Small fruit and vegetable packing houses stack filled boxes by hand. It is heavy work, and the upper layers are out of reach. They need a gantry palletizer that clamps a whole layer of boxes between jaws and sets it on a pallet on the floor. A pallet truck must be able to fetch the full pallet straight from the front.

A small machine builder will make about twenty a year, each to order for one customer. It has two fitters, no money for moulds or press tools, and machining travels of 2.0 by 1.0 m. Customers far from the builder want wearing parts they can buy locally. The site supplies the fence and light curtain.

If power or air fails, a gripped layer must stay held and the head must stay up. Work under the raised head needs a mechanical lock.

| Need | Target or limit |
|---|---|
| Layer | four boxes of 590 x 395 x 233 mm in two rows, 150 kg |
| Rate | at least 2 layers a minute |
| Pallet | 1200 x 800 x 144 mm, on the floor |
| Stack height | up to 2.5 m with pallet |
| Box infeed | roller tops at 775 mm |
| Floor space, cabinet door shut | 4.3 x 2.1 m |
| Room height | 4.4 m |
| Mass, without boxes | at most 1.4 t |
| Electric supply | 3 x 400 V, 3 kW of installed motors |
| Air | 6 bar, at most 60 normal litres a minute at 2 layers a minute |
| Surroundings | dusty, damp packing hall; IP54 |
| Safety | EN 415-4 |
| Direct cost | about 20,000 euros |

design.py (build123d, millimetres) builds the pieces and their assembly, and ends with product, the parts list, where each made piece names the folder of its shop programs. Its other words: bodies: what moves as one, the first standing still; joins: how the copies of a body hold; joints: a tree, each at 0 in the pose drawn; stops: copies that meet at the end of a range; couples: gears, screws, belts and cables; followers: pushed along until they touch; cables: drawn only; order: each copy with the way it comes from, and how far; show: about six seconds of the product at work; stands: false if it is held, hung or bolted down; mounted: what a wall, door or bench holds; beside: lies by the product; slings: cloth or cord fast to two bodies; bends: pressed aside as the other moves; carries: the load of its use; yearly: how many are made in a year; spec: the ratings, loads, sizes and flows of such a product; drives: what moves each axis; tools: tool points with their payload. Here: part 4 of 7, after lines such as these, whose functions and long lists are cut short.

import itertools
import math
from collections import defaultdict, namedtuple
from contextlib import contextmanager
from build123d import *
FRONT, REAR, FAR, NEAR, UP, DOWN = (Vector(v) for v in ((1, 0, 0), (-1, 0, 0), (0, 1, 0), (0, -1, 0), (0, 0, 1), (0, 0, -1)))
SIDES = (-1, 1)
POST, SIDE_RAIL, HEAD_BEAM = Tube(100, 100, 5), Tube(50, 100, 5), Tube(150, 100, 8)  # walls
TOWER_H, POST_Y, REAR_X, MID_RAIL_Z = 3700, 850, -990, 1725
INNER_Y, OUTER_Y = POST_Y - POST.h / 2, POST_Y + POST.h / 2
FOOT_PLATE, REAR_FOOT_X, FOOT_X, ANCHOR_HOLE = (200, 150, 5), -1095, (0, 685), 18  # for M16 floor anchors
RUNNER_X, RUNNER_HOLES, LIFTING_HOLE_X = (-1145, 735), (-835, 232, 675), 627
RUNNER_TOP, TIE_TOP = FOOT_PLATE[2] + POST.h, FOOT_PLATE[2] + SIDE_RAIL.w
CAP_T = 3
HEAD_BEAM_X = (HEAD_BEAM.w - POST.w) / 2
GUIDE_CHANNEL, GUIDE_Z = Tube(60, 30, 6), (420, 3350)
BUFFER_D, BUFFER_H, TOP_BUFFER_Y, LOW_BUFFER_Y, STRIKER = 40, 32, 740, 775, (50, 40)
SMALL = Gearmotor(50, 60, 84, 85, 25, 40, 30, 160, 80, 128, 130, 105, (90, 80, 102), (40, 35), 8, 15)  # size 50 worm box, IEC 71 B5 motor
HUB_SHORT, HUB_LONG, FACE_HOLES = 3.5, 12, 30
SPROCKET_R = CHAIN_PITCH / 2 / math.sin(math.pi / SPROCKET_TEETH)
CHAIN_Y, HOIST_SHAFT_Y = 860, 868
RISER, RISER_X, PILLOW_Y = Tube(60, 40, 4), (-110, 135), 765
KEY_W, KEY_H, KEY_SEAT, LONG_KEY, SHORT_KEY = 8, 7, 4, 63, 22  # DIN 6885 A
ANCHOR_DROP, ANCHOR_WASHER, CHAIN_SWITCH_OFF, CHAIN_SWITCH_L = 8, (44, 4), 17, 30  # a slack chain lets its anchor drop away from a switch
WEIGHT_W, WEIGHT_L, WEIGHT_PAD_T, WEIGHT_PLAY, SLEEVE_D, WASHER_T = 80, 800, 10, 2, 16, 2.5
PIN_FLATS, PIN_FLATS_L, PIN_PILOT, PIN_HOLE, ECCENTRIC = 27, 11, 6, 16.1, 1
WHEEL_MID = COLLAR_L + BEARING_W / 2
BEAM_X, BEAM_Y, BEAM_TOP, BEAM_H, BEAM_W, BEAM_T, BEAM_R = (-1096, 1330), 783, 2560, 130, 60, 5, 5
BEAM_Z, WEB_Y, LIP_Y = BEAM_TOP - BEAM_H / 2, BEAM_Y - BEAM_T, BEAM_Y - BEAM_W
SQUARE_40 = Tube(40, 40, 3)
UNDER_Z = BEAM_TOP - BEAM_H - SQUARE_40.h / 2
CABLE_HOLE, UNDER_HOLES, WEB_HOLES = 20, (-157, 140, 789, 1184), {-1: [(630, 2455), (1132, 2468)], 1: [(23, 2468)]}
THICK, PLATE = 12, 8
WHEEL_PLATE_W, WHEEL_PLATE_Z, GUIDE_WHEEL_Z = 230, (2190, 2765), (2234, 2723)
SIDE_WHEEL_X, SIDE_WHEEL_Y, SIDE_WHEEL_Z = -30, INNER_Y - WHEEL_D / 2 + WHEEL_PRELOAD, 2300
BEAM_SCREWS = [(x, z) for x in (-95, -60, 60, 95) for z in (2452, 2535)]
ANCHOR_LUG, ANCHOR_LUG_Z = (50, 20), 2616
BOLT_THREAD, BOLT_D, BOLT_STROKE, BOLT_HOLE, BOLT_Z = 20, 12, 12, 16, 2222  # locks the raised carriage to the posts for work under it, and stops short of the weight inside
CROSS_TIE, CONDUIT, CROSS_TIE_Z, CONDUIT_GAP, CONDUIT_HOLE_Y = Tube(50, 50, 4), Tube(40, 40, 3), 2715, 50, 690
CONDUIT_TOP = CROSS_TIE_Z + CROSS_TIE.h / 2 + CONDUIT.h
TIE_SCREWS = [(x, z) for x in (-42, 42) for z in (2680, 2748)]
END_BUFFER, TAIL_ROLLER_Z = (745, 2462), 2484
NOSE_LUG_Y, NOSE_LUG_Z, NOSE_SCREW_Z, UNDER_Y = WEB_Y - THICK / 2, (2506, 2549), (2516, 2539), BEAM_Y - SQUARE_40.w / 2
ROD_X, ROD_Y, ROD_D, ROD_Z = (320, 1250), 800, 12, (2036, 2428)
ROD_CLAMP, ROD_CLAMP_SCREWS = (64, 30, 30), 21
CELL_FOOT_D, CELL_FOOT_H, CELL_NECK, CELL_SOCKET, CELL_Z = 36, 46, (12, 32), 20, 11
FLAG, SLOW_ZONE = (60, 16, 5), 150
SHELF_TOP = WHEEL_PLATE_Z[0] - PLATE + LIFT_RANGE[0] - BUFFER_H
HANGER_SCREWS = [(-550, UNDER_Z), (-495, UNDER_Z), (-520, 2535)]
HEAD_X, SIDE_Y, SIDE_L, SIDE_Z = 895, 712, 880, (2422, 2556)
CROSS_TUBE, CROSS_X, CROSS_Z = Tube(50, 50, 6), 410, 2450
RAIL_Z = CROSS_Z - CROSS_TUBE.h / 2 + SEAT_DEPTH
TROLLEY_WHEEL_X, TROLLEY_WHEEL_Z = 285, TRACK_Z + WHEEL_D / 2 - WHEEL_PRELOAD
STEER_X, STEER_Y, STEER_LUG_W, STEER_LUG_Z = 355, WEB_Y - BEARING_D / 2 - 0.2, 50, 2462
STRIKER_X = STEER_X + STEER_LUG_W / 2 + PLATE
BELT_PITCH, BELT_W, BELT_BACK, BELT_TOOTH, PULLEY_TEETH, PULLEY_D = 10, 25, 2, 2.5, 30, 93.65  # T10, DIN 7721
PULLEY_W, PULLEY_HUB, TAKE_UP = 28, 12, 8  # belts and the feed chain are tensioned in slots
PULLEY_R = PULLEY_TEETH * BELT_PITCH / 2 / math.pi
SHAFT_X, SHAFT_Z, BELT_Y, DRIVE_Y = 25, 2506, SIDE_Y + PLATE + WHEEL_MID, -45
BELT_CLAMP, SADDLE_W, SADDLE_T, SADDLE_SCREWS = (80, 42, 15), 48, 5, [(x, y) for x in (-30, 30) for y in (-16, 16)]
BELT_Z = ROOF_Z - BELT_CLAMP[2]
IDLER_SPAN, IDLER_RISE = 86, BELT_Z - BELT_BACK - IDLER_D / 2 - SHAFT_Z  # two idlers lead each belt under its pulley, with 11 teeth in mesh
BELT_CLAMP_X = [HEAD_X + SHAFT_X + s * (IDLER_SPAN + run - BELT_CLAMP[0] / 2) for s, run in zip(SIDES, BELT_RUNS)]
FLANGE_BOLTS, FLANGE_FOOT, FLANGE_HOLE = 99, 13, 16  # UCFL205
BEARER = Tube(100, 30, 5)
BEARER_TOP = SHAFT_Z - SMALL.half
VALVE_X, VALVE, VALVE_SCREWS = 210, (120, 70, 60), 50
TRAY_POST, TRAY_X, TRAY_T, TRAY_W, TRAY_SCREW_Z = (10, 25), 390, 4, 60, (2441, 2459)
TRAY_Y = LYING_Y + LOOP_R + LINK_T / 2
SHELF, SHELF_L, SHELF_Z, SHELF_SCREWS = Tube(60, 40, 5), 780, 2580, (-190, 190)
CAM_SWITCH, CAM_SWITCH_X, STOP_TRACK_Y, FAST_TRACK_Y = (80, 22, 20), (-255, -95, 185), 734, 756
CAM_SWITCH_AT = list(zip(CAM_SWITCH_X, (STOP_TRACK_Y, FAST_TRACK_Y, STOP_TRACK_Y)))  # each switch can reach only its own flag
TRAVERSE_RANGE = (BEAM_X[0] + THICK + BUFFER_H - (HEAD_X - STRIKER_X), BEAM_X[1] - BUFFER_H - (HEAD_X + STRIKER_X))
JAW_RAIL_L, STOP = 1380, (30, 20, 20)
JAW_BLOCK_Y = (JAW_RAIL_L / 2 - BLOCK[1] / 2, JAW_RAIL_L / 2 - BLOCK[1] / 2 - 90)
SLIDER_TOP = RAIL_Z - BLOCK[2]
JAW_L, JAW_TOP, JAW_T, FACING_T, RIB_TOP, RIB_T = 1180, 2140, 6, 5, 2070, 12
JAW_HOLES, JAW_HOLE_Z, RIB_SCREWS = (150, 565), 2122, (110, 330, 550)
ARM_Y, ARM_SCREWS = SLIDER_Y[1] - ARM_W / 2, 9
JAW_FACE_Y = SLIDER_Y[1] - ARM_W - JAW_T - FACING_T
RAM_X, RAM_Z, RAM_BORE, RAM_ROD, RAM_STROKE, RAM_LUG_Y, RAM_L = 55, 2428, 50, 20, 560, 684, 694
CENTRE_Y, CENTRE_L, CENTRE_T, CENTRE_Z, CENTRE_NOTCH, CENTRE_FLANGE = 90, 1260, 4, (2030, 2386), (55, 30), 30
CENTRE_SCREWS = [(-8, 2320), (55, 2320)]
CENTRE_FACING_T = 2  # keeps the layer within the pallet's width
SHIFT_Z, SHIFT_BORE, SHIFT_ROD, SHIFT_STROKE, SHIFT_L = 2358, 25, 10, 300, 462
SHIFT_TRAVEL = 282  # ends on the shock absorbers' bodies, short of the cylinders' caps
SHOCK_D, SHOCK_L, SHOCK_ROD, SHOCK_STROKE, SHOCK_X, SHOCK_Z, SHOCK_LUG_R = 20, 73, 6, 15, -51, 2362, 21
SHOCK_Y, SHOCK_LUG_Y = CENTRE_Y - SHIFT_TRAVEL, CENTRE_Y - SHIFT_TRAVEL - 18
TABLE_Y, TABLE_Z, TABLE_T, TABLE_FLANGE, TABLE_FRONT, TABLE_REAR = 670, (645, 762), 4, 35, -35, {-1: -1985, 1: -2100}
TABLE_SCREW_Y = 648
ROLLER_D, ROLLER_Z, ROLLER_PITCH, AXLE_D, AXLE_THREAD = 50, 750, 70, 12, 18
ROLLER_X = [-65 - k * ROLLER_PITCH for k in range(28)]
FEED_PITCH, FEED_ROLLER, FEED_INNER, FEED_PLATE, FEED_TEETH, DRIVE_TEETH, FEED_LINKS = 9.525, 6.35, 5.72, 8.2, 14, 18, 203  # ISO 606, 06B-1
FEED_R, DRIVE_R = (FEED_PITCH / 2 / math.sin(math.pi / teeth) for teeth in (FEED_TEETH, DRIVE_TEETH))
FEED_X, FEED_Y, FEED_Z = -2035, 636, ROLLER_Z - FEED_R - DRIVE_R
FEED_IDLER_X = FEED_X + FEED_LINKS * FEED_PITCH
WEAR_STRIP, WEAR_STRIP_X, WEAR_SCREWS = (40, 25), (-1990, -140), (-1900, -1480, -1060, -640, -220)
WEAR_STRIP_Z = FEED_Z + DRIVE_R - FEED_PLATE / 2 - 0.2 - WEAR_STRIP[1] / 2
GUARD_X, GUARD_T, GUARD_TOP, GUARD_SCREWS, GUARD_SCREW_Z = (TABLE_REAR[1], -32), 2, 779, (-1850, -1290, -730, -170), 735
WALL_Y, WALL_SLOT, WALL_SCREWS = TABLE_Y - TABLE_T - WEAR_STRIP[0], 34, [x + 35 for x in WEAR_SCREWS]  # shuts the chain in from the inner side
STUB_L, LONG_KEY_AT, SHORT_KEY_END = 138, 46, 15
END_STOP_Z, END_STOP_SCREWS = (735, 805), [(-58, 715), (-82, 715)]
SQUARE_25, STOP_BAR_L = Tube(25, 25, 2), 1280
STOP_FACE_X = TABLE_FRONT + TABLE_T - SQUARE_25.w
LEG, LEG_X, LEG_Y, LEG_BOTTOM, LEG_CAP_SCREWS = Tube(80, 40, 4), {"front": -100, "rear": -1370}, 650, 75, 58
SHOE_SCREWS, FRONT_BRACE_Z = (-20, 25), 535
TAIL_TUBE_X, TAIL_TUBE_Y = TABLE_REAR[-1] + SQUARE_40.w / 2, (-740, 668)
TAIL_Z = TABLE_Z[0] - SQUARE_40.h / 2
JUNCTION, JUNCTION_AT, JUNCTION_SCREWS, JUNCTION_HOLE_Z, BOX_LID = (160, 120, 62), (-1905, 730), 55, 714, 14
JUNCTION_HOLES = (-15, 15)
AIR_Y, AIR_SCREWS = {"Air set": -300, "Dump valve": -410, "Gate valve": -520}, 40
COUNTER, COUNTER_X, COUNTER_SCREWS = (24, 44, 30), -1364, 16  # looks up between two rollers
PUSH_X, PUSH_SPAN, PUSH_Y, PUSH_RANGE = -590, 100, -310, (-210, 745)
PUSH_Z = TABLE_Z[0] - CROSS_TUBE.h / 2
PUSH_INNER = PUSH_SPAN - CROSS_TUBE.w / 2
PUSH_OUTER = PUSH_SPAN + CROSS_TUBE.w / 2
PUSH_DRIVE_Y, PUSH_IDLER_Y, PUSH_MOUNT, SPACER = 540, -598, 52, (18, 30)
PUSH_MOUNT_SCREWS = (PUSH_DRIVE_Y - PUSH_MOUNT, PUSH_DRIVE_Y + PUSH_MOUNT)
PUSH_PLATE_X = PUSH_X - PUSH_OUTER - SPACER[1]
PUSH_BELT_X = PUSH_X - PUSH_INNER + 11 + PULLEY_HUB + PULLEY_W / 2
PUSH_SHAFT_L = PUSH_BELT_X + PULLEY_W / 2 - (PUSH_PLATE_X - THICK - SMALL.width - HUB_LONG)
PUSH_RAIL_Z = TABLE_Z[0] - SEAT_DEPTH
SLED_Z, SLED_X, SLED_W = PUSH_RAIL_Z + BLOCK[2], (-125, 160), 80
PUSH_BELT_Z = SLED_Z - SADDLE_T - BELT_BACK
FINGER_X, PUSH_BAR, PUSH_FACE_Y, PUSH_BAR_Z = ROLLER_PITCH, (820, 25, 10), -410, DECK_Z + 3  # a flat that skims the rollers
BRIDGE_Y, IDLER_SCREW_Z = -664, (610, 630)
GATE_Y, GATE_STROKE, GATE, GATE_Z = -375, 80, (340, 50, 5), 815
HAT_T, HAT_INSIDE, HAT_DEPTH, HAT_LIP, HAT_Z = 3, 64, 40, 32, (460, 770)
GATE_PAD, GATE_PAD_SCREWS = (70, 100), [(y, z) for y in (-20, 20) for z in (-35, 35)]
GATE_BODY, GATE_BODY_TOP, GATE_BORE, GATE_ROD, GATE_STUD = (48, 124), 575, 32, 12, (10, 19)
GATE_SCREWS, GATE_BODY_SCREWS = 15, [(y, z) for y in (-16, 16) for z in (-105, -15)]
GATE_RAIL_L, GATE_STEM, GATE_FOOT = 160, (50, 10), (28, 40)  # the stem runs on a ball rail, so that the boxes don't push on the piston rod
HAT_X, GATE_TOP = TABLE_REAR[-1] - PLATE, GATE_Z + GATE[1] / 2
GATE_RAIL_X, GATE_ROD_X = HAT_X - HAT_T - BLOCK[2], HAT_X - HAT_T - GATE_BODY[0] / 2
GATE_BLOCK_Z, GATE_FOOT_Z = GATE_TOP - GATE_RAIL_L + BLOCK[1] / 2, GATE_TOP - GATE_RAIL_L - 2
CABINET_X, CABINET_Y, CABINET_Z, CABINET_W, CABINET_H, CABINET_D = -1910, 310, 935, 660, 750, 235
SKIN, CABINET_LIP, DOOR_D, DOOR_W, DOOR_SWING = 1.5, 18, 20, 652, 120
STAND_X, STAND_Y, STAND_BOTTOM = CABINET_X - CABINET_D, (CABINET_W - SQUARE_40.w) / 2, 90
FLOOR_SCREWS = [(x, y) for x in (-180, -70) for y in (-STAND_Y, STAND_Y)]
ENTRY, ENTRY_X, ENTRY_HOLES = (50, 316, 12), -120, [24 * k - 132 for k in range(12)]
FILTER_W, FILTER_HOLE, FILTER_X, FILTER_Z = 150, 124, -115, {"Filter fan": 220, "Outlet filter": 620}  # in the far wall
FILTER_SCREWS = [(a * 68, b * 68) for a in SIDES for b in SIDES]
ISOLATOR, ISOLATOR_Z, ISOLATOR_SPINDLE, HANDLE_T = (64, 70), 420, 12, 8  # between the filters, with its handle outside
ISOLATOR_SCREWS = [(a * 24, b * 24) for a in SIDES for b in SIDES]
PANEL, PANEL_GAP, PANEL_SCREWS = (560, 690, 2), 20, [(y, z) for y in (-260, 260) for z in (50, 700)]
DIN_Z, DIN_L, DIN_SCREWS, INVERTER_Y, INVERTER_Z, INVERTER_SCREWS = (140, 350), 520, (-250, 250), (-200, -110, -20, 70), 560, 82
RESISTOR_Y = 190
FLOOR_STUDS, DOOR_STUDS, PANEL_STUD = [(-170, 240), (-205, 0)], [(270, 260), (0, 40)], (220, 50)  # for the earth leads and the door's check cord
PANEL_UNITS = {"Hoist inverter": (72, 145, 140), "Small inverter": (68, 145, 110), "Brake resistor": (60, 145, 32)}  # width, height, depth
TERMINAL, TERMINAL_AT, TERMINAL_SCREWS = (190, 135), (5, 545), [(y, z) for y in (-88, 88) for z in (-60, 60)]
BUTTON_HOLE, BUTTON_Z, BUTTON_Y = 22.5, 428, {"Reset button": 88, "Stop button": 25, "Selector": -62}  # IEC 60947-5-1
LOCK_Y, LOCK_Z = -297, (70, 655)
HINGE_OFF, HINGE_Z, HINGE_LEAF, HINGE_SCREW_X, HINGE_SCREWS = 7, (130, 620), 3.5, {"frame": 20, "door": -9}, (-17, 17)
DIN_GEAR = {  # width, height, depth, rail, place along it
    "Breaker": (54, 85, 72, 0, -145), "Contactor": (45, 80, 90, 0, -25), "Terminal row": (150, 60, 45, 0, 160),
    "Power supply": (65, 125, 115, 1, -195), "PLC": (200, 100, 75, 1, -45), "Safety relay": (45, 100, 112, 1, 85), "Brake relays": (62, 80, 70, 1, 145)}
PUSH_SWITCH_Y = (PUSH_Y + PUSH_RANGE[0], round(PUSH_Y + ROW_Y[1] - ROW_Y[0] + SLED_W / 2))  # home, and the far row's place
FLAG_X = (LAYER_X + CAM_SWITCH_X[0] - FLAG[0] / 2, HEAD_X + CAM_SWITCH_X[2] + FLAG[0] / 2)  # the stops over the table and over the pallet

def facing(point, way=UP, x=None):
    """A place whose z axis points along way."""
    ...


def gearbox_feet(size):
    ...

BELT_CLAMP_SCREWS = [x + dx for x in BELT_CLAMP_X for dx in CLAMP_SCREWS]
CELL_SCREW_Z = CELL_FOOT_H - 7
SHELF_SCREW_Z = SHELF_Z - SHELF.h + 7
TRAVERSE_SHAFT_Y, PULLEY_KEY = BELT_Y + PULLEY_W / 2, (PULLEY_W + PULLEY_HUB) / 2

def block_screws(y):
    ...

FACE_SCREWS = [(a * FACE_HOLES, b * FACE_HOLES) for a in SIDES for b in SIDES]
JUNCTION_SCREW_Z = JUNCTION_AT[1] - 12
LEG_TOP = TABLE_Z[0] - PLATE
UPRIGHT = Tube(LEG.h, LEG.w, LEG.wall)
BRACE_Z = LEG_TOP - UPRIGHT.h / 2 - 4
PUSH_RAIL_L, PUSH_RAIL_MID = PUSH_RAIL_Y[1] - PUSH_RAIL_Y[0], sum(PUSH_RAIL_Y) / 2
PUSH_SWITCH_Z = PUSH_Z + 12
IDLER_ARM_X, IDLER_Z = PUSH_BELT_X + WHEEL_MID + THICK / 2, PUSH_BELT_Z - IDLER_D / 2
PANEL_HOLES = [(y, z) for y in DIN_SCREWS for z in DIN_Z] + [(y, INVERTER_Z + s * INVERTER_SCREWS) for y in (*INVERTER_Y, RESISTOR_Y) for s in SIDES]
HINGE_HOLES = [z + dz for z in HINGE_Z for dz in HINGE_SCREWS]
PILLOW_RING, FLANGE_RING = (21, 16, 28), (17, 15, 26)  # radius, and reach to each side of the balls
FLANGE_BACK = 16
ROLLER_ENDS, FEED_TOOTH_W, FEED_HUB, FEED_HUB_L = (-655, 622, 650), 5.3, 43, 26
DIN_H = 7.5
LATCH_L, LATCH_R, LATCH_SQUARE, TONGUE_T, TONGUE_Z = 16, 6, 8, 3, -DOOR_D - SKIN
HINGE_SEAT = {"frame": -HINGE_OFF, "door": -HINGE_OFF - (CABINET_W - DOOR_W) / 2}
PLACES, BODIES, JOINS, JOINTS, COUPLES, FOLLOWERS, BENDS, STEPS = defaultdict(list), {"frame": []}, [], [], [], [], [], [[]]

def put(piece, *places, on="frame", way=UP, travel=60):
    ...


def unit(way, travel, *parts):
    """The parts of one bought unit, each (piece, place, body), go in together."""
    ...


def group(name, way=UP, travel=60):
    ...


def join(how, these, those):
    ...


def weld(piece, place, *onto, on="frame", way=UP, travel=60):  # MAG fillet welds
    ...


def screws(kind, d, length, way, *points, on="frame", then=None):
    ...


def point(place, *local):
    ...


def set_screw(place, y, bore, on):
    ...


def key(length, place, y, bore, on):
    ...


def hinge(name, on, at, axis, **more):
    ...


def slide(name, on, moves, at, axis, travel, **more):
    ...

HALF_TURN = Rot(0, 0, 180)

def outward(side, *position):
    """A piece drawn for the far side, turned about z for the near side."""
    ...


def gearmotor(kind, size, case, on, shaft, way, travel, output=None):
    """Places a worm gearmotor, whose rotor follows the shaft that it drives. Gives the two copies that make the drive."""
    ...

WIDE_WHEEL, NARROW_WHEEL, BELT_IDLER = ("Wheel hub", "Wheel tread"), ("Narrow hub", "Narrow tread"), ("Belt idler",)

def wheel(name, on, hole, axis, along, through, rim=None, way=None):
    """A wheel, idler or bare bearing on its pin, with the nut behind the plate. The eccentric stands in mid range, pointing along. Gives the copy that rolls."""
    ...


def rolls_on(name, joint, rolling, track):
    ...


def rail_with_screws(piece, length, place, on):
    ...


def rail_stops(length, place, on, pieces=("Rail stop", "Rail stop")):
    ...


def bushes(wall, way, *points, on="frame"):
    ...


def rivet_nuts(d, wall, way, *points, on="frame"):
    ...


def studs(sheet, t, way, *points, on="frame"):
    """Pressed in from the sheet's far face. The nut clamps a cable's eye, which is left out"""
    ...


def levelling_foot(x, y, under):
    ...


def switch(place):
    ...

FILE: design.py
def build_tower():
    posts, rears = {}, {}
    for s in SIDES:
        y, name = s * POST_Y, "Near" if s < 0 else "Far"
        with group(f"{name.lower()} side frame", FAR * s, 200):
            runner = put("Runner", outward(1, 0, y, FOOT_PLATE[2] + POST.h / 2))
            for x in FOOT_X:
                weld("Foot plate", outward(s, x, s * (OUTER_Y - FOOT_PLATE[1] / 2), FOOT_PLATE[2] / 2), runner, way=DOWN)
            weld("Rear foot plate", Pos(REAR_FOOT_X, s * (OUTER_Y - FOOT_PLATE[1] / 2), FOOT_PLATE[2] / 2) * Rot(90 - 90 * s, 0, 0), runner, way=DOWN)
            weld("Post cap", facing((RUNNER_X[0] + CAP_T / 2, y, FOOT_PLATE[2] + POST.h / 2), FRONT, FAR), runner, way=REAR)
            rears[s] = weld(f"{name} rear post", (REAR_X, y, RUNNER_TOP), runner)
            posts[s] = weld("Front post", outward(-s, 0, y, RUNNER_TOP), runner)
            weld("Post cap", (REAR_X, y, TOWER_H - CAP_T / 2), rears[s])
            # The rear guide wheels run past the middle rail: on its inner face, the seam to the front post is a bevel weld that is ground flush
            for z in (MID_RAIL_Z, TOWER_H - SIDE_RAIL.h / 2):
                weld("Side rail", (REAR_X / 2, s * (OUTER_Y - SIDE_RAIL.w / 2), z), posts[s], rears[s], way=FAR * s, travel=100)
            weld("Guide channel", (REAR_X - POST.w / 2, y, GUIDE_Z[0]), rears[s], way=REAR)
            weld("Buffer shelf", outward(s, 0, s * LOW_BUFFER_Y, SHELF_TOP - THICK / 2), posts[s], way=FAR * -s)
        if s < 0:
            ties = [weld("Floor tie", (x, 0, TIE_TOP - SIDE_RAIL.w / 2), runner, way=FAR) for x in (REAR_X, 0)]
            top_tie = weld("Top tie", (REAR_X - (POST.w - SIDE_RAIL.w) / 2, 0, TOWER_H - SIDE_RAIL.h / 2), rears[s], way=FAR)
            with group("head beam", FAR, 100):
                head = put("Head beam", (HEAD_BEAM_X, 0, TOWER_H - HEAD_BEAM.h / 2))
                caps = {e: weld("Head cap", (HEAD_BEAM_X, e * (INNER_Y - CAP_T / 2), TOWER_H - HEAD_BEAM.h / 2), head, way=FAR * e) for e in SIDES}
    join("weld", runner, ties[0] + ties[1])
    join("weld", top_tie, rears[1])
    for s in SIDES:
        join("weld", caps[s], posts[s])
        weld("Leg pad", (0, s * LEG_Y, TIE_TOP + THICK / 2), ties[1])
    riser = weld("Bearing riser", (0, PILLOW_Y, TOWER_H + RISER.h / 2), head)
    weld("Bearing pad", (0, PILLOW_Y, TOWER_H + RISER.h), riser)
    put("Buffer", *[(0, s * LOW_BUFFER_Y, SHELF_TOP) for s in SIDES])
    put("Buffer", *[facing((0, s * TOP_BUFFER_Y, TOWER_H - HEAD_BEAM.h), DOWN) for s in SIDES], way=DOWN)
    return {s: posts[s][0] for s in SIDES}


PUSH_CASE = facing((PUSH_PLATE_X - THICK - SMALL.width / 2, PUSH_DRIVE_Y, PUSH_Z), DOWN, FAR)
FEED_CASE = facing((FEED_X, TABLE_Y + SMALL.width / 2, FEED_Z), REAR, DOWN)


def stub_drive(piece, case, on, way):
    """A small gearmotor on a short shaft. Gives the drive, and the shaft's place."""
    output = case * Rot(180, 0, 0)
    place = output * Pos(0, SMALL.width / 2 + HUB_LONG, 0) * HALF_TURN
    put(piece, place, on=on)
    key(LONG_KEY, place, LONG_KEY_AT, SMALL.bore, on)
    drive = gearmotor("Small", SMALL, case, "frame", on, way, 160, output)
    set_screw(output, (SMALL.width + HUB_LONG) / 2, SMALL.bore, on)
    return drive, place


def build_pusher():
    with group("pusher frame"):
        rear = put("Rear bearer", (PUSH_X - PUSH_SPAN, 0, PUSH_Z))
        bridge = weld("Bridge", (PUSH_X, BRIDGE_Y, PUSH_Z), rear, way=FRONT)
        weld("Front bearer", (PUSH_X + PUSH_SPAN, 0, PUSH_Z), bridge, way=FRONT)
    with group("pusher drive", REAR, 200):
        drive, stub = stub_drive("Pusher shaft", PUSH_CASE, "pusher shaft", REAR)
        put("Motor plate", (PUSH_PLATE_X - THICK / 2, PUSH_DRIVE_Y, PUSH_Z), way=FRONT, travel=160)
        screws("Sunk", 8, 25, FRONT, *[(PUSH_PLATE_X, PUSH_DRIVE_Y + y, PUSH_Z + z) for y, z in FACE_SCREWS])
    put("Spacer", *[facing((PUSH_PLATE_X, y, PUSH_Z), FRONT) for y in PUSH_MOUNT_SCREWS], travel=100)
    screws("Cap", 8, 90, FRONT, *[(PUSH_X - PUSH_INNER, y, PUSH_Z) for y in PUSH_MOUNT_SCREWS])
    pulley = stub * Pos(0, PUSH_SHAFT_L - PULLEY_W / 2, 0)
    key(SHORT_KEY, stub, PUSH_SHAFT_L - SHORT_KEY_END, SMALL.bore, "pusher shaft")
    driver = put("Belt pulley", pulley, on="pusher shaft", way=[FRONT * 50, DOWN * 120])
    set_screw(pulley, -(PULLEY_W + PULLEY_HUB) / 2, SMALL.bore, "pusher shaft")
    with group("belt tensioner", UP, 120):
        put("Idler arm", (IDLER_ARM_X, PUSH_IDLER_Y, IDLER_Z))
        idler = wheel("pusher idler", "frame", (IDLER_ARM_X - THICK / 2, PUSH_IDLER_Y + ECCENTRIC, IDLER_Z), REAR, FAR, THICK, BELT_IDLER)
    screws("Cap", 6, 20, NEAR, *[(IDLER_ARM_X, BRIDGE_Y - PLATE / 2, z) for z in IDLER_SCREW_Z])
    belt = put("Pusher belt", (PUSH_BELT_X, PUSH_IDLER_Y, PUSH_BELT_Z), way="wound")[0]
    for s in SIDES:
        rail = Pos(PUSH_X + s * PUSH_SPAN, PUSH_RAIL_MID, PUSH_RAIL_Z)
        rail_with_screws("Pusher rail", PUSH_RAIL_L, rail, "frame")
        put("Rail block", (PUSH_X + s * PUSH_SPAN, PUSH_Y, PUSH_RAIL_Z), on="pusher", way=NEAR, travel=400)
        rail_stops(PUSH_RAIL_L, rail, "frame")
    put("Belt saddle", facing((PUSH_BELT_X, PUSH_Y, SLED_Z - SADDLE_T / 2), UP, FAR), on="pusher")
    with group("pusher"):
        sled = put("Pusher sled", (PUSH_X, PUSH_Y, SLED_Z + PLATE / 2), on="pusher")
        for s in SIDES:
            weld("Pusher finger", (PUSH_X + s * FINGER_X, PUSH_Y, SLED_Z + PLATE), sled, on="pusher")
    screws("Cap", 5, 12, UP, *[(PUSH_X + s * PUSH_SPAN + x, y, SLED_Z + PLATE) for s in SIDES for x, y in block_screws(PUSH_Y)], on="pusher")
    clamp = put("Belt clamp", facing((PUSH_BELT_X, PUSH_Y, PUSH_BELT_Z), DOWN, FAR), on="pusher", way=[FRONT * 50, DOWN * 120])
    screws("Cap", 5, 25, UP, *[(PUSH_BELT_X + x, PUSH_Y + y, SLED_Z + PLATE) for y, x in SADDLE_SCREWS], on="pusher")
    for y in PUSH_SWITCH_Y:
        switch(Pos(PUSH_X + PUSH_OUTER, y, PUSH_SWITCH_Z))
    slide("pusher", "frame", "pusher", (PUSH_X, PUSH_Y, SLED_Z), FAR, PUSH_RANGE)
    COUPLES.append({"follows": "pusher shaft", "drive": "pusher", "ratio": -math.degrees(1 / PULLEY_R), "between": driver + clamp, "belt": belt})
    COUPLES.append({"follows": "pusher idler", "drive": "pusher shaft", "between": [idler] + driver, "belt": belt})
    return drive


def build_stand():
    tail = put("Tail tube", (TAIL_TUBE_X, 0, TAIL_Z))
    arms = []
    for s in SIDES:
        y = CABINET_Y + s * STAND_Y
        stay = weld("Stand stay", (STAND_X + SQUARE_40.w / 2, y, TAIL_Z), tail, way=REAR)
        upright = weld("Stand leg", (STAND_X, y, STAND_BOTTOM + THICK), stay, way=REAR)
        weld("Stand sole", (STAND_X, y, STAND_BOTTOM + THICK / 2), upright, way=DOWN)
        arms += weld("Stand arm", (CABINET_X, y, CABINET_Z - UPRIGHT.h / 2), upright, way=FRONT)
    middle = Vector(CABINET_X - UPRIGHT.w / 2, CABINET_Y, CABINET_Z - UPRIGHT.h / 2)
    bar = weld("Stand bar", middle, arms, way=FRONT)
    weld("Gate pad", (TABLE_REAR[-1] - PLATE / 2, GATE_Y, TAIL_Z), tail, way=REAR)
    for s, arm in zip(SIDES, arms):
        weld("Stand cap", middle + FAR * s * (CABINET_W - CAP_T) / 2, bar, way=FAR * s)
        rivet_nuts(6, [arm], UP, *[(CABINET_X + x, CABINET_Y + y, CABINET_Z) for x, y in FLOOR_SCREWS if y * s > 0])
        levelling_foot(STAND_X, CABINET_Y + s * STAND_Y, STAND_BOTTOM)


def build_front_legs():
    x = LEG_X["front"]
    brace = put("Front brace", (x, 0, FRONT_BRACE_Z))
    for s in SIDES:
        y = s * LEG_Y
        upright = weld("Front leg", (x, y, LEG_BOTTOM), brace, way=FAR * s)
        weld("Leg cap", outward(s, x, y, LEG_TOP + PLATE / 2), upright)
        weld("Leg shoe", (0, y, LEG_BOTTOM - PLATE / 2), upright, way=DOWN)


def build_rear_legs():
    x = LEG_X["rear"]
    brace = put("Leg brace", (x, 0, BRACE_Z))
    for s in SIDES:
        y = s * LEG_Y
        upright = weld("Rear leg", (x, y, LEG_BOTTOM + THICK), brace, way=FAR * s)
        weld("Leg cap", outward(s, x, y, LEG_TOP + PLATE / 2), upright)
        weld("Leg sole", (x, y, LEG_BOTTOM + THICK / 2), upright, way=DOWN)
    for s in SIDES:
        levelling_foot(x, s * LEG_Y, LEG_BOTTOM)
    put("Box counter", (COUNTER_X, GATE_Y, BRACE_Z + UPRIGHT.h / 2))
    screws("Cap", 4, 35, UP, *[(COUNTER_X, GATE_Y + s * COUNTER_SCREWS, BRACE_Z + UPRIGHT.h / 2 + COUNTER[2]) for s in SIDES])
    for name, y in AIR_Y.items():
        put(name, (x - UPRIGHT.w / 2, y, BRACE_Z), way=REAR)
        screws("Button", 4, 8, REAR, *[(x - UPRIGHT.w / 2 - 4, y + s * AIR_SCREWS, BRACE_Z) for s in SIDES])


def table_bolt(side, x, through, length, free=FRONT):
    """Up through whatever lies under the flange of a table side. The nut comes from below, on the free side."""
    screws("Cap", 8, length, DOWN, (x, side * TABLE_SCREW_Y, TABLE_Z[0] - through))
    put("Nut M8", (x, side * TABLE_SCREW_Y, TABLE_Z[0] + TABLE_T), way=[UP * 12, NEAR * side * 40, free * 50, DOWN * 250])


def bearer_screws(side):
    for e in SIDES:
        table_bolt(side, PUSH_X + e * PUSH_SPAN, CROSS_TUBE.h, 65, FRONT * max(e, side))


def table_side_with_nuts(side):
    name = put("Near table side" if side < 0 else "Far table side", (0, side * TABLE_Y, TABLE_Z[0]))
    if side < 0:
        bushes(name, FAR, *[(JUNCTION_AT[0] + x, TABLE_T - TABLE_Y, JUNCTION_HOLE_Z) for x in JUNCTION_HOLES])
    else:
        weld("Guard end", (TABLE_REAR[1] + TABLE_T / 2, TABLE_Y - TABLE_T, TABLE_Z[0] + TABLE_T), name, way=REAR)
    rivet_nuts(6, name, FAR * side, *[(x, side * TABLE_Y, z) for x, z in END_STOP_SCREWS])


def lay_rollers(driver, chain):
    """Each drops between the table's sides onto the chain, and ties them together by its axle."""
    for k, x in enumerate(ROLLER_X):
        name, phase = f"roller {k + 1}", math.degrees(math.remainder(FEED_X - x, FEED_PITCH) / FEED_R)
        way = UP if x > CABINET_X + ROLLER_D else [UP * 60, NEAR * 1400]  # the last ones lie under the cabinet's stand
        roller = unit(way, 80, ("Roller", Pos(x, FEED_Y, ROLLER_Z) * Rot(0, 90 - phase, 0), name), ("Roller axle", (x, 0, ROLLER_Z), "frame"))[:1]
        for s in SIDES:
            screws("Sunk", 6, 16, FAR * s, (x, s * TABLE_Y, ROLLER_Z))
        hinge(name, "frame", (x, 0, ROLLER_Z), FAR)
        if x < FEED_IDLER_X:
            COUPLES.append({"follows": name, "drive": "rollers", "between": roller + driver, "belt": chain, "crossed": True})


def build_gate():
    on, back = "gate", Vector(HAT_X, GATE_Y, 0)
    with group("gate guide", REAR):
        put("Gate bracket", back + UP * TAIL_Z)
        put("Rail block", facing((GATE_RAIL_X, GATE_Y, GATE_BLOCK_Z), FRONT, FAR), way=REAR)
        screws("Button", 5, 8, FRONT, *[back + (0, y, z) for y, z in block_screws(GATE_BLOCK_Z)])
    screws("Button", 6, 12, REAR, *[back + (-HAT_T, y, TAIL_Z + z) for y, z in GATE_PAD_SCREWS])
    with group("gate stem", DOWN, GATE_RAIL_L + 10):
        stem = put("Gate stem", (GATE_RAIL_X, GATE_Y, GATE_TOP), on=on)
        weld("Gate foot", (GATE_ROD_X, GATE_Y, GATE_FOOT_Z - THICK / 2), stem, on=on, way=DOWN)
        rail_with_screws("Gate rail", GATE_RAIL_L, facing((GATE_RAIL_X, GATE_Y, GATE_TOP - GATE_RAIL_L / 2), FRONT, FAR), on)
    top = (GATE_ROD_X, GATE_Y, GATE_BODY_TOP)
    with group("gate cylinder", [DOWN * 20, REAR * 80]):
        drive = unit(UP, 60, ("Gate cylinder", top, "frame"), ("Gate rod", top, on))
        put("Thin nut M10", facing((GATE_ROD_X, GATE_Y, GATE_FOOT_Z - THICK), DOWN), on=on, travel=30)
    screws("Button", 5, 10, FRONT, *[back + (0, y, GATE_BODY_TOP + z) for y, z in GATE_BODY_SCREWS])
    face = GATE_RAIL_X - GATE_STEM[1]
    put("Gate", (face - GATE[2] / 2, GATE_Y, GATE_Z), on=on, way=REAR)
    screws("Button", 6, 12, REAR, *[(face - GATE[2], GATE_Y + s * GATE_SCREWS, GATE_Z) for s in SIDES], on=on)
    slide(on, "frame", on, top, UP, (-GATE_STROKE, 0))
    return drive


def build_table():
    with group("far table side"):
        table_side_with_nuts(1)
    with group("roller drive", FAR, 80):
        feed, stub = stub_drive("Stub shaft", FEED_CASE, "rollers", FAR)
        key(SHORT_KEY, stub, STUB_L - SHORT_KEY_END, SMALL.bore, "rollers")
    sprocket = stub * Pos(0, TABLE_Y + SMALL.width + HUB_LONG - FEED_Y, 0)
    screws("Cap", 8, 16, NEAR, *[(FEED_X + x, TABLE_Y - TABLE_T, FEED_Z + z) for x, z in FACE_SCREWS])
    driver = put("Feed sprocket", sprocket, on="rollers", way=NEAR)
    set_screw(sprocket, FEED_TOOTH_W / 2 - FEED_HUB_L + 7, SMALL.bore, "rollers")
    stud = (FEED_IDLER_X, FEED_Y, FEED_Z)
    idler = unit(NEAR, 60, ("Idler sprocket", Pos(stud) * Rot(0, 90, 0), "chain idler"), ("Idler stud", stud, "frame"))[:1]
    screws("Button", 8, 16, FAR, (FEED_IDLER_X, TABLE_Y, FEED_Z))
    put("Wear strip", (0, TABLE_Y - TABLE_T, WEAR_STRIP_Z), way=NEAR)
    screws("Button", 6, 20, FAR, *[(x, TABLE_Y, WEAR_STRIP_Z) for x in WEAR_SCREWS])
    with group("pusher unit", DOWN, 250):
        push = build_pusher()
    bearer_screws(1)
    with group("near table side", NEAR):
        table_side_with_nuts(-1)
    bearer_screws(-1)
    with group("front legs", DOWN):
        build_front_legs()
    with group("rear legs", DOWN):
        build_rear_legs()
    for s, e, x in itertools.product(SIDES, SIDES, LEG_X.values()):
        table_bolt(s, x + e * LEG_CAP_SCREWS, PLATE, 20, FRONT * e)
    with group("cabinet stand", [DOWN * 5, REAR * 400]):
        build_stand()
    for s in SIDES:
        table_bolt(s, TAIL_TUBE_X, SQUARE_40.h, 55)
    chain = put("Feed chain", (FEED_X, FEED_Y, FEED_Z), way="threaded")[0]
    hinge("chain idler", "frame", stud, NEAR)
    COUPLES.append({"follows": "chain idler", "drive": "rollers", "between": idler + driver, "belt": chain})
    put("Guard wall", (0, WALL_Y, ROLLER_Z), way=[NEAR * 5, FRONT * 2100])
    screws("Button", 6, 16, NEAR, *[(x, WALL_Y - GUARD_T, WEAR_STRIP_Z) for x in WALL_SCREWS])
    lay_rollers(driver, chain)
    put("Chain guard", (0, TABLE_Y, GUARD_TOP), way=[UP * 60, NEAR * 200])
    screws("Button", 4, 6, FAR, *[(x, TABLE_Y + GUARD_T, GUARD_SCREW_Z) for x in GUARD_SCREWS])
    with group("end stop", FRONT, 100):
        weld("Stop bar", (STOP_FACE_X + SQUARE_25.w / 2, 0, END_STOP_Z[1] - SQUARE_25.h / 2), put("End stop", (TABLE_FRONT, 0, TABLE_Z[0])), way=REAR)
    for s in SIDES:
        screws("Button", 6, 16, FAR * s, *[(x, s * (TABLE_Y + TABLE_T), z) for x, z in END_STOP_SCREWS])
    bar = Vector(PUSH_X, PUSH_FACE_Y - PUSH_BAR[1] / 2, PUSH_BAR_Z)
    put("Pusher bar", bar, on="pusher")
    screws("Sunk", 6, 20, UP, *[bar + (s * FINGER_X, 0, PUSH_BAR[2]) for s in SIDES], on="pusher")
    unit(NEAR, 60, ("Junction box", (JUNCTION_AT[0], -TABLE_Y, JUNCTION_AT[1]), "frame"), ("Junction lid", (JUNCTION_AT[0], -TABLE_Y, JUNCTION_AT[1] + JUNCTION[2] / 2), "frame"))
    screws("Button", 4, 12, FAR, *[(JUNCTION_AT[0] + s * JUNCTION_SCREWS, TABLE_T - TABLE_Y, JUNCTION_SCREW_Z) for s in SIDES])
    return feed, push, build_gate()


CABINET = Vector(CABINET_X, CABINET_Y, CABINET_Z)
DOOR, DOOR_PIN = CABINET + REAR * (CABINET_D + DOOR_D), CABINET + (-CABINET_D, CABINET_W / 2 + HINGE_OFF, 0)

def hinge_nuts(on, sheet):
    places = [facing(DOOR_PIN + (HINGE_SCREW_X[on], HINGE_SEAT[on] - SKIN, z), NEAR) for z in HINGE_HOLES]
    join("press", put("Clinch nut", *places, on=on, way=NEAR, travel=20), sheet)


def build_cabinet():
    origin, panel = CABINET, -PANEL_GAP - PANEL[2]
    with group("enclosure"):
        wrap = put("Cabinet wrap", origin)
        join("press", put("Standoff", *[facing(origin + (0, y, z), REAR) for y, z in PANEL_SCREWS], way=FRONT, travel=30), wrap)
        hinge_nuts("frame", wrap)
        with group("cabinet floor", DOWN):
            floor = put("Cabinet floor", origin + UP * (SKIN / 2))
            studs(floor, SKIN, UP, *[origin + (x, y, 0) for x, y in FLOOR_STUDS])
        join("weld", floor, wrap)
        weld("Cabinet roof", origin + UP * (CABINET_H - SKIN / 2), wrap)
        put("Cable entry", origin + (ENTRY_X, 0, 0), way=DOWN)
        screws("Button", 4, 10, UP, *[origin + (ENTRY_X, s * (ENTRY[1] / 2 - 5), SKIN) for s in SIDES], then=REAR * CABINET_D)
        for name, z in FILTER_Z.items():
            middle = origin + (FILTER_X, CABINET_W / 2, z)
            unit(FAR, 80, (name, middle, "frame"), (f"{name} mat", middle, "frame"))
            screws("Button", 4, 10, NEAR, *[middle + (dx, -SKIN, dz) for dx, dz in FILTER_SCREWS], then=REAR * CABINET_D)
    screws("Button", 6, 16, UP, *[origin + (x, y, SKIN) for x, y in FLOOR_SCREWS])
    with group("switchgear", REAR, 300):
        sheet = put("Gear panel", origin + (panel + PANEL[2] / 2, 0, 0))
        join("press", put("Clinch nut", *[facing(origin + (-PANEL_GAP, y, z), FRONT) for y, z in PANEL_HOLES], way=FRONT, travel=20), sheet)
        studs(sheet, PANEL[2], REAR, origin + (-PANEL_GAP, *PANEL_STUD))
        rails = put("DIN rail", *[origin + (panel, 0, z) for z in DIN_Z], way=REAR)
        screws("Button", 4, 6, REAR, *[origin + (panel - 1, y, z) for y in DIN_SCREWS for z in DIN_Z])
        for name, (wide, _, _, row, y) in DIN_GEAR.items():
            places = [origin + (panel - DIN_H, y + k * (wide + 2), DIN_Z[row]) for k in range(2 if name in ("Breaker", "Contactor") else 1)]
            join("snap", put(name, *places, way=REAR), rails[row:row + 1])
        for name, places in zip(PANEL_UNITS, (INVERTER_Y[:1], INVERTER_Y[1:], [RESISTOR_Y])):
            put(name, *[origin + (panel, y, INVERTER_Z) for y in places], way=REAR)
        screws("Button", 4, 8, REAR, *[origin + (panel - 3, y, INVERTER_Z + s * INVERTER_SCREWS) for y in (*INVERTER_Y, RESISTOR_Y) for s in SIDES])
    screws("Button", 5, 10, REAR, *[origin + (panel, y, z) for y, z in PANEL_SCREWS])
    wall = origin + (FILTER_X, CABINET_W / 2, ISOLATOR_Z)
    put("Isolator", wall, way=[NEAR * (CABINET_LIP + 5), REAR * CABINET_D])
    put("Isolator handle", wall, way=FAR)
    screws("Button", 4, 16, FAR, *[wall + (x, HANDLE_T, z) for x, z in ISOLATOR_SCREWS])


def hang_door():
    on, latches = "door", dict(zip(("lower latch", "upper latch"), LOCK_Z))
    with group(on, [FAR * 14, REAR * 120]):
        pan = put("Cabinet door", DOOR, on=on)
        hinge_nuts(on, pan)
        studs(pan, SKIN, FRONT, *[DOOR + (0, y, z) for y, z in DOOR_STUDS], on=on)
        join("glue", unit(FRONT, 60, *[(piece, DOOR + (SKIN, 0, CABINET_H / 2), on) for piece in ("Seal carrier", "Door seal")])[:1], pan)
        terminal = DOOR + (0, *TERMINAL_AT)
        unit(REAR, 60, ("Touch terminal", terminal, on), ("Touch screen", terminal, on))
        screws("Button", 4, 6, FRONT, *[terminal + (SKIN, y, z) for y, z in TERMINAL_SCREWS], on=on)
        for name, y in BUTTON_Y.items():
            put(name, facing(DOOR + (0, y, BUTTON_Z), REAR, UP), on=on, way=REAR)
        put("Button nut", *[facing(DOOR + (SKIN, y, BUTTON_Z), FRONT) for y in BUTTON_Y.values()], on=on, way=FRONT)
        tongues = []
        for name, z in latches.items():
            latch = facing(DOOR + (0, LOCK_Y, z), REAR, UP)
            pair = unit(REAR, 60, ("Latch spindle", latch, name), ("Latch housing", latch, on))
            put("Button nut", facing(DOOR + (SKIN, LOCK_Y, z), FRONT), on=on, way=FRONT)
            tongues += put("Latch tongue", latch * Pos(0, 0, TONGUE_Z - TONGUE_T / 2), on=name, way=FRONT)
            screws("Button", 6, 8, FRONT, point(latch, 0, 0, TONGUE_Z - TONGUE_T), on=name)
            hinge(name, on, latch.position, REAR, range=[0, 90], holds_by=pair)
    for z in HINGE_Z:
        unit(FAR, 40, ("Frame leaf", DOOR_PIN + UP * z, "frame"), ("Door leaf", DOOR_PIN + UP * z, on))
    for body, x in HINGE_SCREW_X.items():
        screws("Button", 4, 8, FAR, *[DOOR_PIN + (x, HINGE_SEAT[body] + HINGE_LEAF, z) for z in HINGE_HOLES], on=body)
    # A check cord among the cables takes the push just before the hinges' lugs meet the wall
    hinge(on, "frame", DOOR_PIN, DOWN, range=[0, DOOR_SWING], after={name: 90 for name in latches}, holds_by=[tongues[0], "Cabinet wrap-1"])


def build_trolley_frame():
    on = "trolley"
    tubes = put("Cross tube", (HEAD_X - CROSS_X, 0, CROSS_Z), on=on)
    bearer = weld("Drive bearer", (HEAD_X, DRIVE_Y, BEARER_TOP), tubes, on=on, way=FRONT)
    tubes = tubes + weld("Cross tube", (HEAD_X + CROSS_X, 0, CROSS_Z), bearer, on=on, way=FRONT)
    for e, cross in zip(SIDES, tubes):
        weld("Shock lug", outward(e, HEAD_X + e * CROSS_X, SHOCK_LUG_Y, CROSS_Z), [cross], on=on, way=FRONT * -e)
    for s in SIDES:
        cheek = weld("Near side plate" if s < 0 else "Far side plate", (HEAD_X, s * (SIDE_Y + PLATE / 2), CROSS_Z), tubes, on=on, way=FAR * s)
        for e in SIDES:
            lug = weld("Steering lug", outward(s, HEAD_X + e * STEER_X, s * STEER_Y, STEER_LUG_Z), cheek, on=on, way=FAR * s)
            weld("Striker", facing((HEAD_X + e * (STRIKER_X - PLATE / 2), s * END_BUFFER[0], END_BUFFER[1]), FRONT, FAR), cheek, lug, on=on, way=FAR * s)


def fit_chain_tray():
    on, x, y = "trolley", CROSS_X - (CROSS_TUBE.w + TRAY_POST[0]) / 2, TRAY_Y - TRAY_W / 2
    with group("chain tray", UP, 150):
        tray = put("Chain tray", (HEAD_X, TRAY_Y, BEAM_TOP), on=on)
        for e in SIDES:
            weld("Tray post", (HEAD_X + e * x, y, RAIL_Z), tray, on=on, way=DOWN)
    for e in SIDES:
        screws("Cap", 5, 16, FRONT * -e, *[(HEAD_X + e * (x - TRAY_POST[0] / 2), y, z) for z in TRAY_SCREW_Z], on=on)


def build_traverse_drive():
    on, axis = "traverse shaft", Pos(HEAD_X + SHAFT_X, 0, SHAFT_Z)
    put("Traverse shaft", axis, on=on)
    key(LONG_KEY, axis, DRIVE_Y, SMALL.bore, on)
    case = axis * Pos(0, DRIVE_Y, 0)
    drive = gearmotor("Small", SMALL, case, "trolley", on, NEAR, 900)
    set_screw(case, (SMALL.width + HUB_LONG) / 2, SMALL.bore, on)
    pulleys = []
    for s in SIDES:
        bearing, pulley = axis * outward(-s, 0, s * (SIDE_Y - FLANGE_BACK), 0), axis * outward(s, 0, s * BELT_Y, 0)
        unit(FAR * s, 120, ("Flange unit", bearing, "trolley"), ("Flange ring", bearing, on))
        set_screw(bearing, FLANGE_RING[2] - 6, SMALL.bore, on)
        key(SHORT_KEY, axis, s * (TRAVERSE_SHAFT_Y - PULLEY_KEY), SMALL.bore, on)
        pulleys += put("Belt pulley", pulley, on=on, way=FAR * s)
        set_screw(pulley, -(PULLEY_W + PULLEY_HUB) / 2, SMALL.bore, on)
    return drive, pulleys


def fit_shock_absorber(end):
    """Takes its half of the 17 J with which the gripped layer is driven into its place."""
    name, face = "rear absorber" if end < 0 else "front absorber", facing((HEAD_X + end * (CROSS_X + SHOCK_X), SHOCK_Y, SHOCK_Z), FAR, FRONT)
    rod = unit(NEAR, 60, ("Shock body", face, "trolley"), ("Shock rod", face, name))[1]
    put("Thin nut M20", facing(point(face, 0, 0, SHOCK_LUG_Y - THICK / 2 - SHOCK_Y), NEAR, UP), on="trolley", way=NEAR, travel=SHOCK_L)
    slide(name, "trolley", name, face.position, NEAR, (0, SHOCK_STROKE))
    FOLLOWERS.append({"joint": name, "between": [rod, "Centre plate-1"], "toward": -1})


def build_jaws():
    under, hanger_y = SLIDER_TOP - PLATE, CENTRE_Y + CENTRE_T + PLATE / 2
    for e in SIDES:
        x = HEAD_X + e * CROSS_X
        rail = facing((x, 0, RAIL_Z), DOWN, FRONT)
        rail_with_screws("Jaw rail", JAW_RAIL_L, rail, "trolley")
        for y, on in [*[(-y, "near jaw") for y in JAW_BLOCK_Y], (hanger_y, "centre plate"), *[(y, "far jaw") for y in JAW_BLOCK_Y[::-1]]]:
            put("Rail block", rail * Pos(0, -y, 0), on=on, way=FAR, travel=BEAM_Y - y)
        rail_stops(JAW_RAIL_L, rail, "trolley", ("Rail stop", "Jaw buffer"))
    for s, on in zip(SIDES, ("near jaw", "far jaw")):
        for e in SIDES:
            x = HEAD_X + e * CROSS_X
            with group(f"{on} arm {e + 2}", DOWN, 100):
                slider = put("Jaw slider", facing((x, s * ARM_Y, under + PLATE / 2), UP * (s * e), FRONT * e), on=on)
                weld("Jaw arm", outward(s, x, s * ARM_Y, RIB_TOP), slider, on=on, way=DOWN)
                weld("Ram lug", (x + e * RAM_X, s * (RAM_LUG_Y + THICK / 2), RAM_Z), slider, on=on)
            screws("Cap", 5, 12, DOWN, *[(x + dx, s * y, under) for mid in JAW_BLOCK_Y for dx, y in block_screws(mid)], on=on)
        with group(on, DOWN, 150):
            put("Jaw rib", outward(s, HEAD_X, s * ARM_Y, RIB_TOP), on=on)
            blade = put("Near jaw plate" if s < 0 else "Jaw plate", outward(s, HEAD_X, s * (JAW_FACE_Y + FACING_T + JAW_T / 2), JAW_TOP), on=on, way=FAR * -s)
            screws("Sunk", 5, 16, FAR * -s, *[(HEAD_X + e * x, s * (JAW_FACE_Y + FACING_T), RIB_TOP - RIB_T / 2) for e in SIDES for x in RIB_SCREWS], on=on)
            join("glue", put("Near jaw facing" if s < 0 else "Jaw facing", (HEAD_X, s * (JAW_FACE_Y + FACING_T / 2), JAW_TOP), on=on, way=FAR * -s), blade)  # cold-bonded to the roughened face
        screws("Cap", 6, 25, DOWN, *[(HEAD_X + e * CROSS_X, s * ARM_Y + d * ARM_SCREWS, RIB_TOP - RIB_T) for e in SIDES for d in SIDES], on=on)
    on = "centre plate"
    for e in SIDES:
        x = HEAD_X + e * CROSS_X
        with group(f"centre hanger {e + 2}", DOWN, 100):
            slider = put("Centre slider", outward(e, x, hanger_y, under + PLATE / 2), on=on)
            weld("Centre hanger", outward(e, x, hanger_y, under), slider, on=on, way=DOWN)
        screws("Cap", 5, 12, DOWN, *[(x + dx, y, under) for dx, y in block_screws(hanger_y)], on=on)
    with group(on, DOWN, 400):
        blade = put("Centre plate", (HEAD_X, CENTRE_Y + CENTRE_T, CENTRE_Z[0]), on=on)
        for way, y in ((NEAR, CENTRE_Y - CENTRE_FACING_T / 2), (FAR, CENTRE_Y + CENTRE_T + CENTRE_FACING_T / 2)):
            join("glue", put("Centre facing", (HEAD_X, y, JAW_TOP), on=on, way=way), blade)  # cold-bonded like the jaws' facings
    screws("Button", 8, 12, NEAR, *[(HEAD_X + e * (CROSS_X + x), CENTRE_Y, z) for e in SIDES for x, z in CENTRE_SCREWS], on=on)
    shifts, rams = [], []
    for e in SIDES:
        x = HEAD_X + e * (CROSS_X + RAM_X)
        shifts.append(unit([FRONT * e * 80, UP * 300], 0, ("Shift barrel", Pos(x, -SIDE_Y, SHIFT_Z) * HALF_TURN, "trolley"), ("Shift rod", Pos(x, CENTRE_Y, SHIFT_Z) * HALF_TURN, on)))
        screws("Sunk", 6, 16, NEAR, (x, -SIDE_Y - PLATE, SHIFT_Z), on="trolley")
        screws("Cap", 6, 25, FAR, (x, hanger_y + PLATE / 2, SHIFT_Z), on=on)
        rams.append(unit(UP, 200, ("Jaw barrel", (x, RAM_LUG_Y, RAM_Z), "far jaw"), ("Jaw rod", (x, -RAM_LUG_Y, RAM_Z), "near jaw")))
        for s, jaw in zip(SIDES, ("near jaw", "far jaw")):
            put("Thin nut M16", facing((x, s * (RAM_LUG_Y + THICK), RAM_Z), FAR * s), on=jaw, way=FAR * s, travel=30)
        fit_shock_absorber(e)
    # The jaws float on the same two cylinders, so their two travels together are one stroke
    slide("near jaw", "trolley", "near jaw", (HEAD_X, -JAW_FACE_Y, RAIL_Z), FAR, (0, RAM_STROKE))
    slide("far jaw", "trolley", "far jaw", (HEAD_X, JAW_FACE_Y, RAIL_Z), NEAR, (0, RAM_STROKE), after={"centre plate": SHIFT_TRAVEL})
    slide("centre plate", "trolley", "centre plate", (HEAD_X, CENTRE_Y, RAIL_Z), NEAR, (0, SHIFT_TRAVEL))
    return rams, shifts


def lay_belt(s):
    """It is laid over the idlers with its clamps on. They are screwed to the beam once that is on; the front one is drawn along its slots to tension it."""
    on, x, y = "carriage", HEAD_X + SHAFT_X, s * BELT_Y
    rear, front = (outward(e, x + e * IDLER_SPAN, y, BELT_Z) for e in SIDES)
    with group(f"belt {s + 2}", UP, 100):
        belt = unit(UP, 60, ("Traverse belt", rear, on), ("Belt loop", (x, y, SHAFT_Z), "trolley"), ("Belt end", front, on))
        for run, clamp in zip(belt[::2], put("Belt clamp", *[(x, y, BELT_Z) for x in BELT_CLAMP_X], on=on)):
            join("clamp", [run], [clamp])
        put("Belt saddle", *[(x, y, BELT_Z - BELT_BACK - SADDLE_T / 2) for x in BELT_CLAMP_X], on=on, way=DOWN)
        screws("Cap", 5, 16, DOWN, *[(x + dx, y + dy, BELT_Z - BELT_BACK - SADDLE_T) for x in BELT_CLAMP_X for dx, dy in SADDLE_SCREWS], on=on)
    return belt


def build_head():
    on = "trolley"
    with group("trolley frame"):
        build_trolley_frame()
    rams, shifts = build_jaws()
    belts = []
    for s in SIDES:
        out, cheek, idlers = FAR * s, s * (SIDE_Y + PLATE), {}
        for e in SIDES:
            label = f"{'near' if s < 0 else 'far'} {'rear' if e < 0 else 'front'}"
            tread = wheel(f"{label} wheel", on, (HEAD_X + e * TROLLEY_WHEEL_X, cheek, TROLLEY_WHEEL_Z), out, FRONT * e, PLATE, NARROW_WHEEL)
            rolls_on(f"{label} wheel", "traverse", tread, "Near beam-1" if s < 0 else "Far beam-1")
            wheel(f"{label} steering roller", on, (HEAD_X + e * STEER_X, s * STEER_Y, STEER_LUG_Z + PLATE / 2), UP, FRONT * e, PLATE)
            idlers[f"{label} idler"] = wheel(f"{label} idler", on, (HEAD_X + SHAFT_X + e * (IDLER_SPAN + ECCENTRIC), cheek, SHAFT_Z + IDLER_RISE), out, FRONT * e, PLATE, BELT_IDLER)
        belts.append(lay_belt(s))
        for (name, idler), run in zip(idlers.items(), belts[-1][::2]):
            rolls_on(name, "traverse", idler, run)
    with group("traverse drive", UP, 200):
        drive, pulleys = build_traverse_drive()
    COUPLES.append({"follows": "traverse shaft", "drive": "traverse", "ratio": math.degrees(1 / PULLEY_R), "cable": True})  # by both toothed belts, which pull through their steel cords
    BENDS.extend([stretch, pulley] for belt, pulley in zip(belts, pulleys) for stretch in belt[:2])
    screws("Cap", 8, 16, DOWN, *[(HEAD_X + SHAFT_X + x, DRIVE_Y + y, BEARER_TOP - BEARER.wall) for x, y in gearbox_feet(SMALL)], on=on)
    for s in SIDES:
        bolts, out = [Vector(HEAD_X + SHAFT_X + e * FLANGE_BOLTS / 2, s * (SIDE_Y - FLANGE_FOOT), SHAFT_Z) for e in SIDES], FAR * s
        put("Nut M12", *[facing(p + out * (FLANGE_FOOT + PLATE), out) for p in bolts], on=on, travel=100)
        put("Washer M12", *[facing(p, -out) for p in bolts], on=on, way=-out)
        screws("Cap", 12, 35, -out, *[p - out * WASHER_T for p in bolts], on=on)
    fit_chain_tray()
    put("Valve island", (HEAD_X + VALVE_X, DRIVE_Y, BEARER_TOP), on=on)
    screws("Cap", 5, 16, UP, *[(HEAD_X + VALVE_X + e * VALVE_SCREWS, DRIVE_Y, BEARER_TOP + 10) for e in SIDES], on=on)
    slide("traverse", "carriage", on, (HEAD_X, 0, TROLLEY_WHEEL_Z), FRONT, TRAVERSE_RANGE)
    return drive, rams, shifts


def fit_station_switches():
    on = "trolley"
    put("Switch shelf", (HEAD_X, SIDE_Y - SHELF.wall, SHELF_Z), on=on)
    screws("Button", 5, 12, NEAR, *[(HEAD_X + x, SIDE_Y - SHELF.wall, SHELF_SCREW_Z) for x in SHELF_SCREWS], on=on)
    put("Station switch", *[outward(k, HEAD_X + x, y, SHELF_Z) for k, (x, y) in zip((-1, 1, 1), CAM_SWITCH_AT)], on=on)
    screws("Cap", 4, 25, UP, *[(HEAD_X + x + e * 20, y, SHELF_Z + CAM_SWITCH[2]) for x, y in CAM_SWITCH_AT for e in SIDES], on=on)


def build_beam(s):
    on, out = "carriage", FAR * s
    channel = put("Near beam" if s < 0 else "Far beam", (0, s * BEAM_Y, BEAM_Z), on=on)
    under = weld("Under tube", Pos(0, s * UNDER_Y, UNDER_Z) * Rot(90 + 90 * s, 0, 0), channel, on=on, way=DOWN)
    weld("End block", outward(s, BEAM_X[0] + THICK / 2, s * LIP_Y, BEAM_Z), channel, on=on, way=REAR)
    weld("Nose lug", (BEAM_X[1], s * NOSE_LUG_Y, NOSE_LUG_Z[0]), channel, on=on, way=FRONT)
    weld("Tube plug", (BEAM_X[1] - THICK / 2, s * UNDER_Y, UNDER_Z), under, on=on, way=FRONT)
    if s > 0:
        for x in FLAG_X:
            weld("Station flag", (x, STOP_TRACK_Y, BEAM_TOP + FLAG[2] / 2), channel, on=on)
        weld("Fast strip", (0, FAST_TRACK_Y, BEAM_TOP), channel, on=on)
    bushes(under, out, *[(x, s * BEAM_Y, UNDER_Z) for x in UNDER_HOLES], on=on)
    rivet_nuts(6, under, out, *[(x + e * ROD_CLAMP_SCREWS, s * BEAM_Y, UNDER_Z) for x in ROD_X for e in SIDES], on=on)
    if s < 0:
        rivet_nuts(5, under, out, *[(x, -BEAM_Y, z) for x, z in HANGER_SCREWS[:2]], on=on)
    put("Buffer", facing((BEAM_X[0] + THICK, s * END_BUFFER[0], END_BUFFER[1]), FRONT), on=on, way=FRONT)
    with group(f"wheel plate {s + 2}", out):
        cheek = put("Wheel plate", outward(s, 0, s * (BEAM_Y + THICK / 2), BEAM_Z), on=on)
        weld("Anchor lug", outward(s, 2 * SPROCKET_R, s * CHAIN_Y, ANCHOR_LUG_Z), cheek, on=on, way=out)
        weld("Striker", (0, s * LOW_BUFFER_Y, WHEEL_PLATE_Z[0] - PLATE / 2), cheek, on=on, way=DOWN)
        weld("Side wheel lug", outward(s, s * (SIDE_WHEEL_X - WHEEL_MID - PLATE / 2), s * SIDE_WHEEL_Y, SIDE_WHEEL_Z), cheek, on=on, way=-out)
    screws("Button", 10, 16, -out, *[(x, s * WEB_Y, z) for x, z in BEAM_SCREWS], on=on)
    bolt, seat = "near index bolt" if s < 0 else "far index bolt", facing((0, s * BEAM_Y, BOLT_Z), out, FRONT)
    slide(bolt, on, bolt, seat.position, out, (0, BOLT_STROKE), holds_by=unit(-out, 40, ("Index bolt", seat, bolt), ("Bolt housing", seat, on)))
    put("Chain switch", (2 * SPROCKET_R, s * (CHAIN_Y - CHAIN_SWITCH_OFF), ANCHOR_LUG_Z - ANCHOR_LUG[1] / 2 + 1), on=on)
    put("Thin nut M8", (2 * SPROCKET_R, s * (CHAIN_Y - CHAIN_SWITCH_OFF), ANCHOR_LUG_Z + ANCHOR_LUG[1] / 2), on=on)
    with group(f"nose {s + 2}", FRONT):
        put("Nose plate", outward(s, BEAM_X[1] + THICK / 2, s * LIP_Y, BEAM_Z), on=on)
        put("Buffer", facing((BEAM_X[1], s * END_BUFFER[0], END_BUFFER[1]), REAR), on=on, way=REAR)
    screws("Button", 6, 20, FRONT, *[(BEAM_X[1] + THICK, s * NOSE_LUG_Y, z) for z in NOSE_SCREW_Z], on=on)
    screws("Button", 10, 25, FRONT, (BEAM_X[1] + THICK, s * UNDER_Y, UNDER_Z), on=on)
    for x in ROD_X:
        rod = Vector(x, s * ROD_Y, 0)
        put("Rod clamp", outward(-s, *(rod + UP * UNDER_Z)), on=on, way=out)
        screws("Cap", 6, 45, out, *[(x + e * ROD_CLAMP_SCREWS, s * (BEAM_Y + ROD_CLAMP[1]), UNDER_Z) for e in SIDES], on=on)
        put("Cell rod", rod + UP * ROD_Z[0], on=on, way=DOWN)
        screws("Set", 6, 10, out, rod + UP * UNDER_Z + out * (ROD_D / 2 + 10), on=on)
        foot = rod + UP * (ROD_Z[0] + CELL_SOCKET - CELL_FOOT_H)
        put("Cell foot", foot, on=on, way=DOWN)
        screws("Set", 6, 10, REAR, foot + UP * CELL_SCREW_Z + REAR * (ROD_D / 2 + 10), on=on)
        with group(f"photocell {s + 2} at {x}", FRONT):
            put("Photocell", facing(foot + UP * CELL_Z + FRONT * 14, FRONT), on=on)
            put("Thin nut M12", facing(foot + UP * CELL_Z + FRONT * (CELL_FOOT_D / 2), FRONT, UP), on=on, way=REAR)


def build_carriage():
    on = "carriage"
    with group("head"):
        drives = build_head()
    for s in SIDES:
        with group(f"beam {s + 2}", FAR * s, 150):
            build_beam(s)
        screws("Button", 6, 16, UP, *[(x, s * BELT_Y, BEAM_TOP) for x in BELT_CLAMP_SCREWS], on=on)
    fit_station_switches()
    with group("cross tie", UP, 200):
        tie = put("Cross tie", (0, 0, CROSS_TIE_Z), on=on)
        for s in SIDES:
            top = weld("Conduit", outward(s, 0, s * CONDUIT_GAP / 2, CONDUIT_TOP - CONDUIT.h / 2), tie, on=on)
            weld("Tie flange", (0, s * (BEAM_Y - PLATE / 2), CROSS_TIE_Z), tie, top, on=on, way=FAR * s)
            bushes(top, UP, (0, s * CONDUIT_HOLE_Y, CONDUIT_TOP), on=on)
    for s in SIDES:
        screws("Cap", 10, 20, FAR * -s, *[(x, s * (BEAM_Y - PLATE), z) for x, z in TIE_SCREWS], on=on)
    return drives
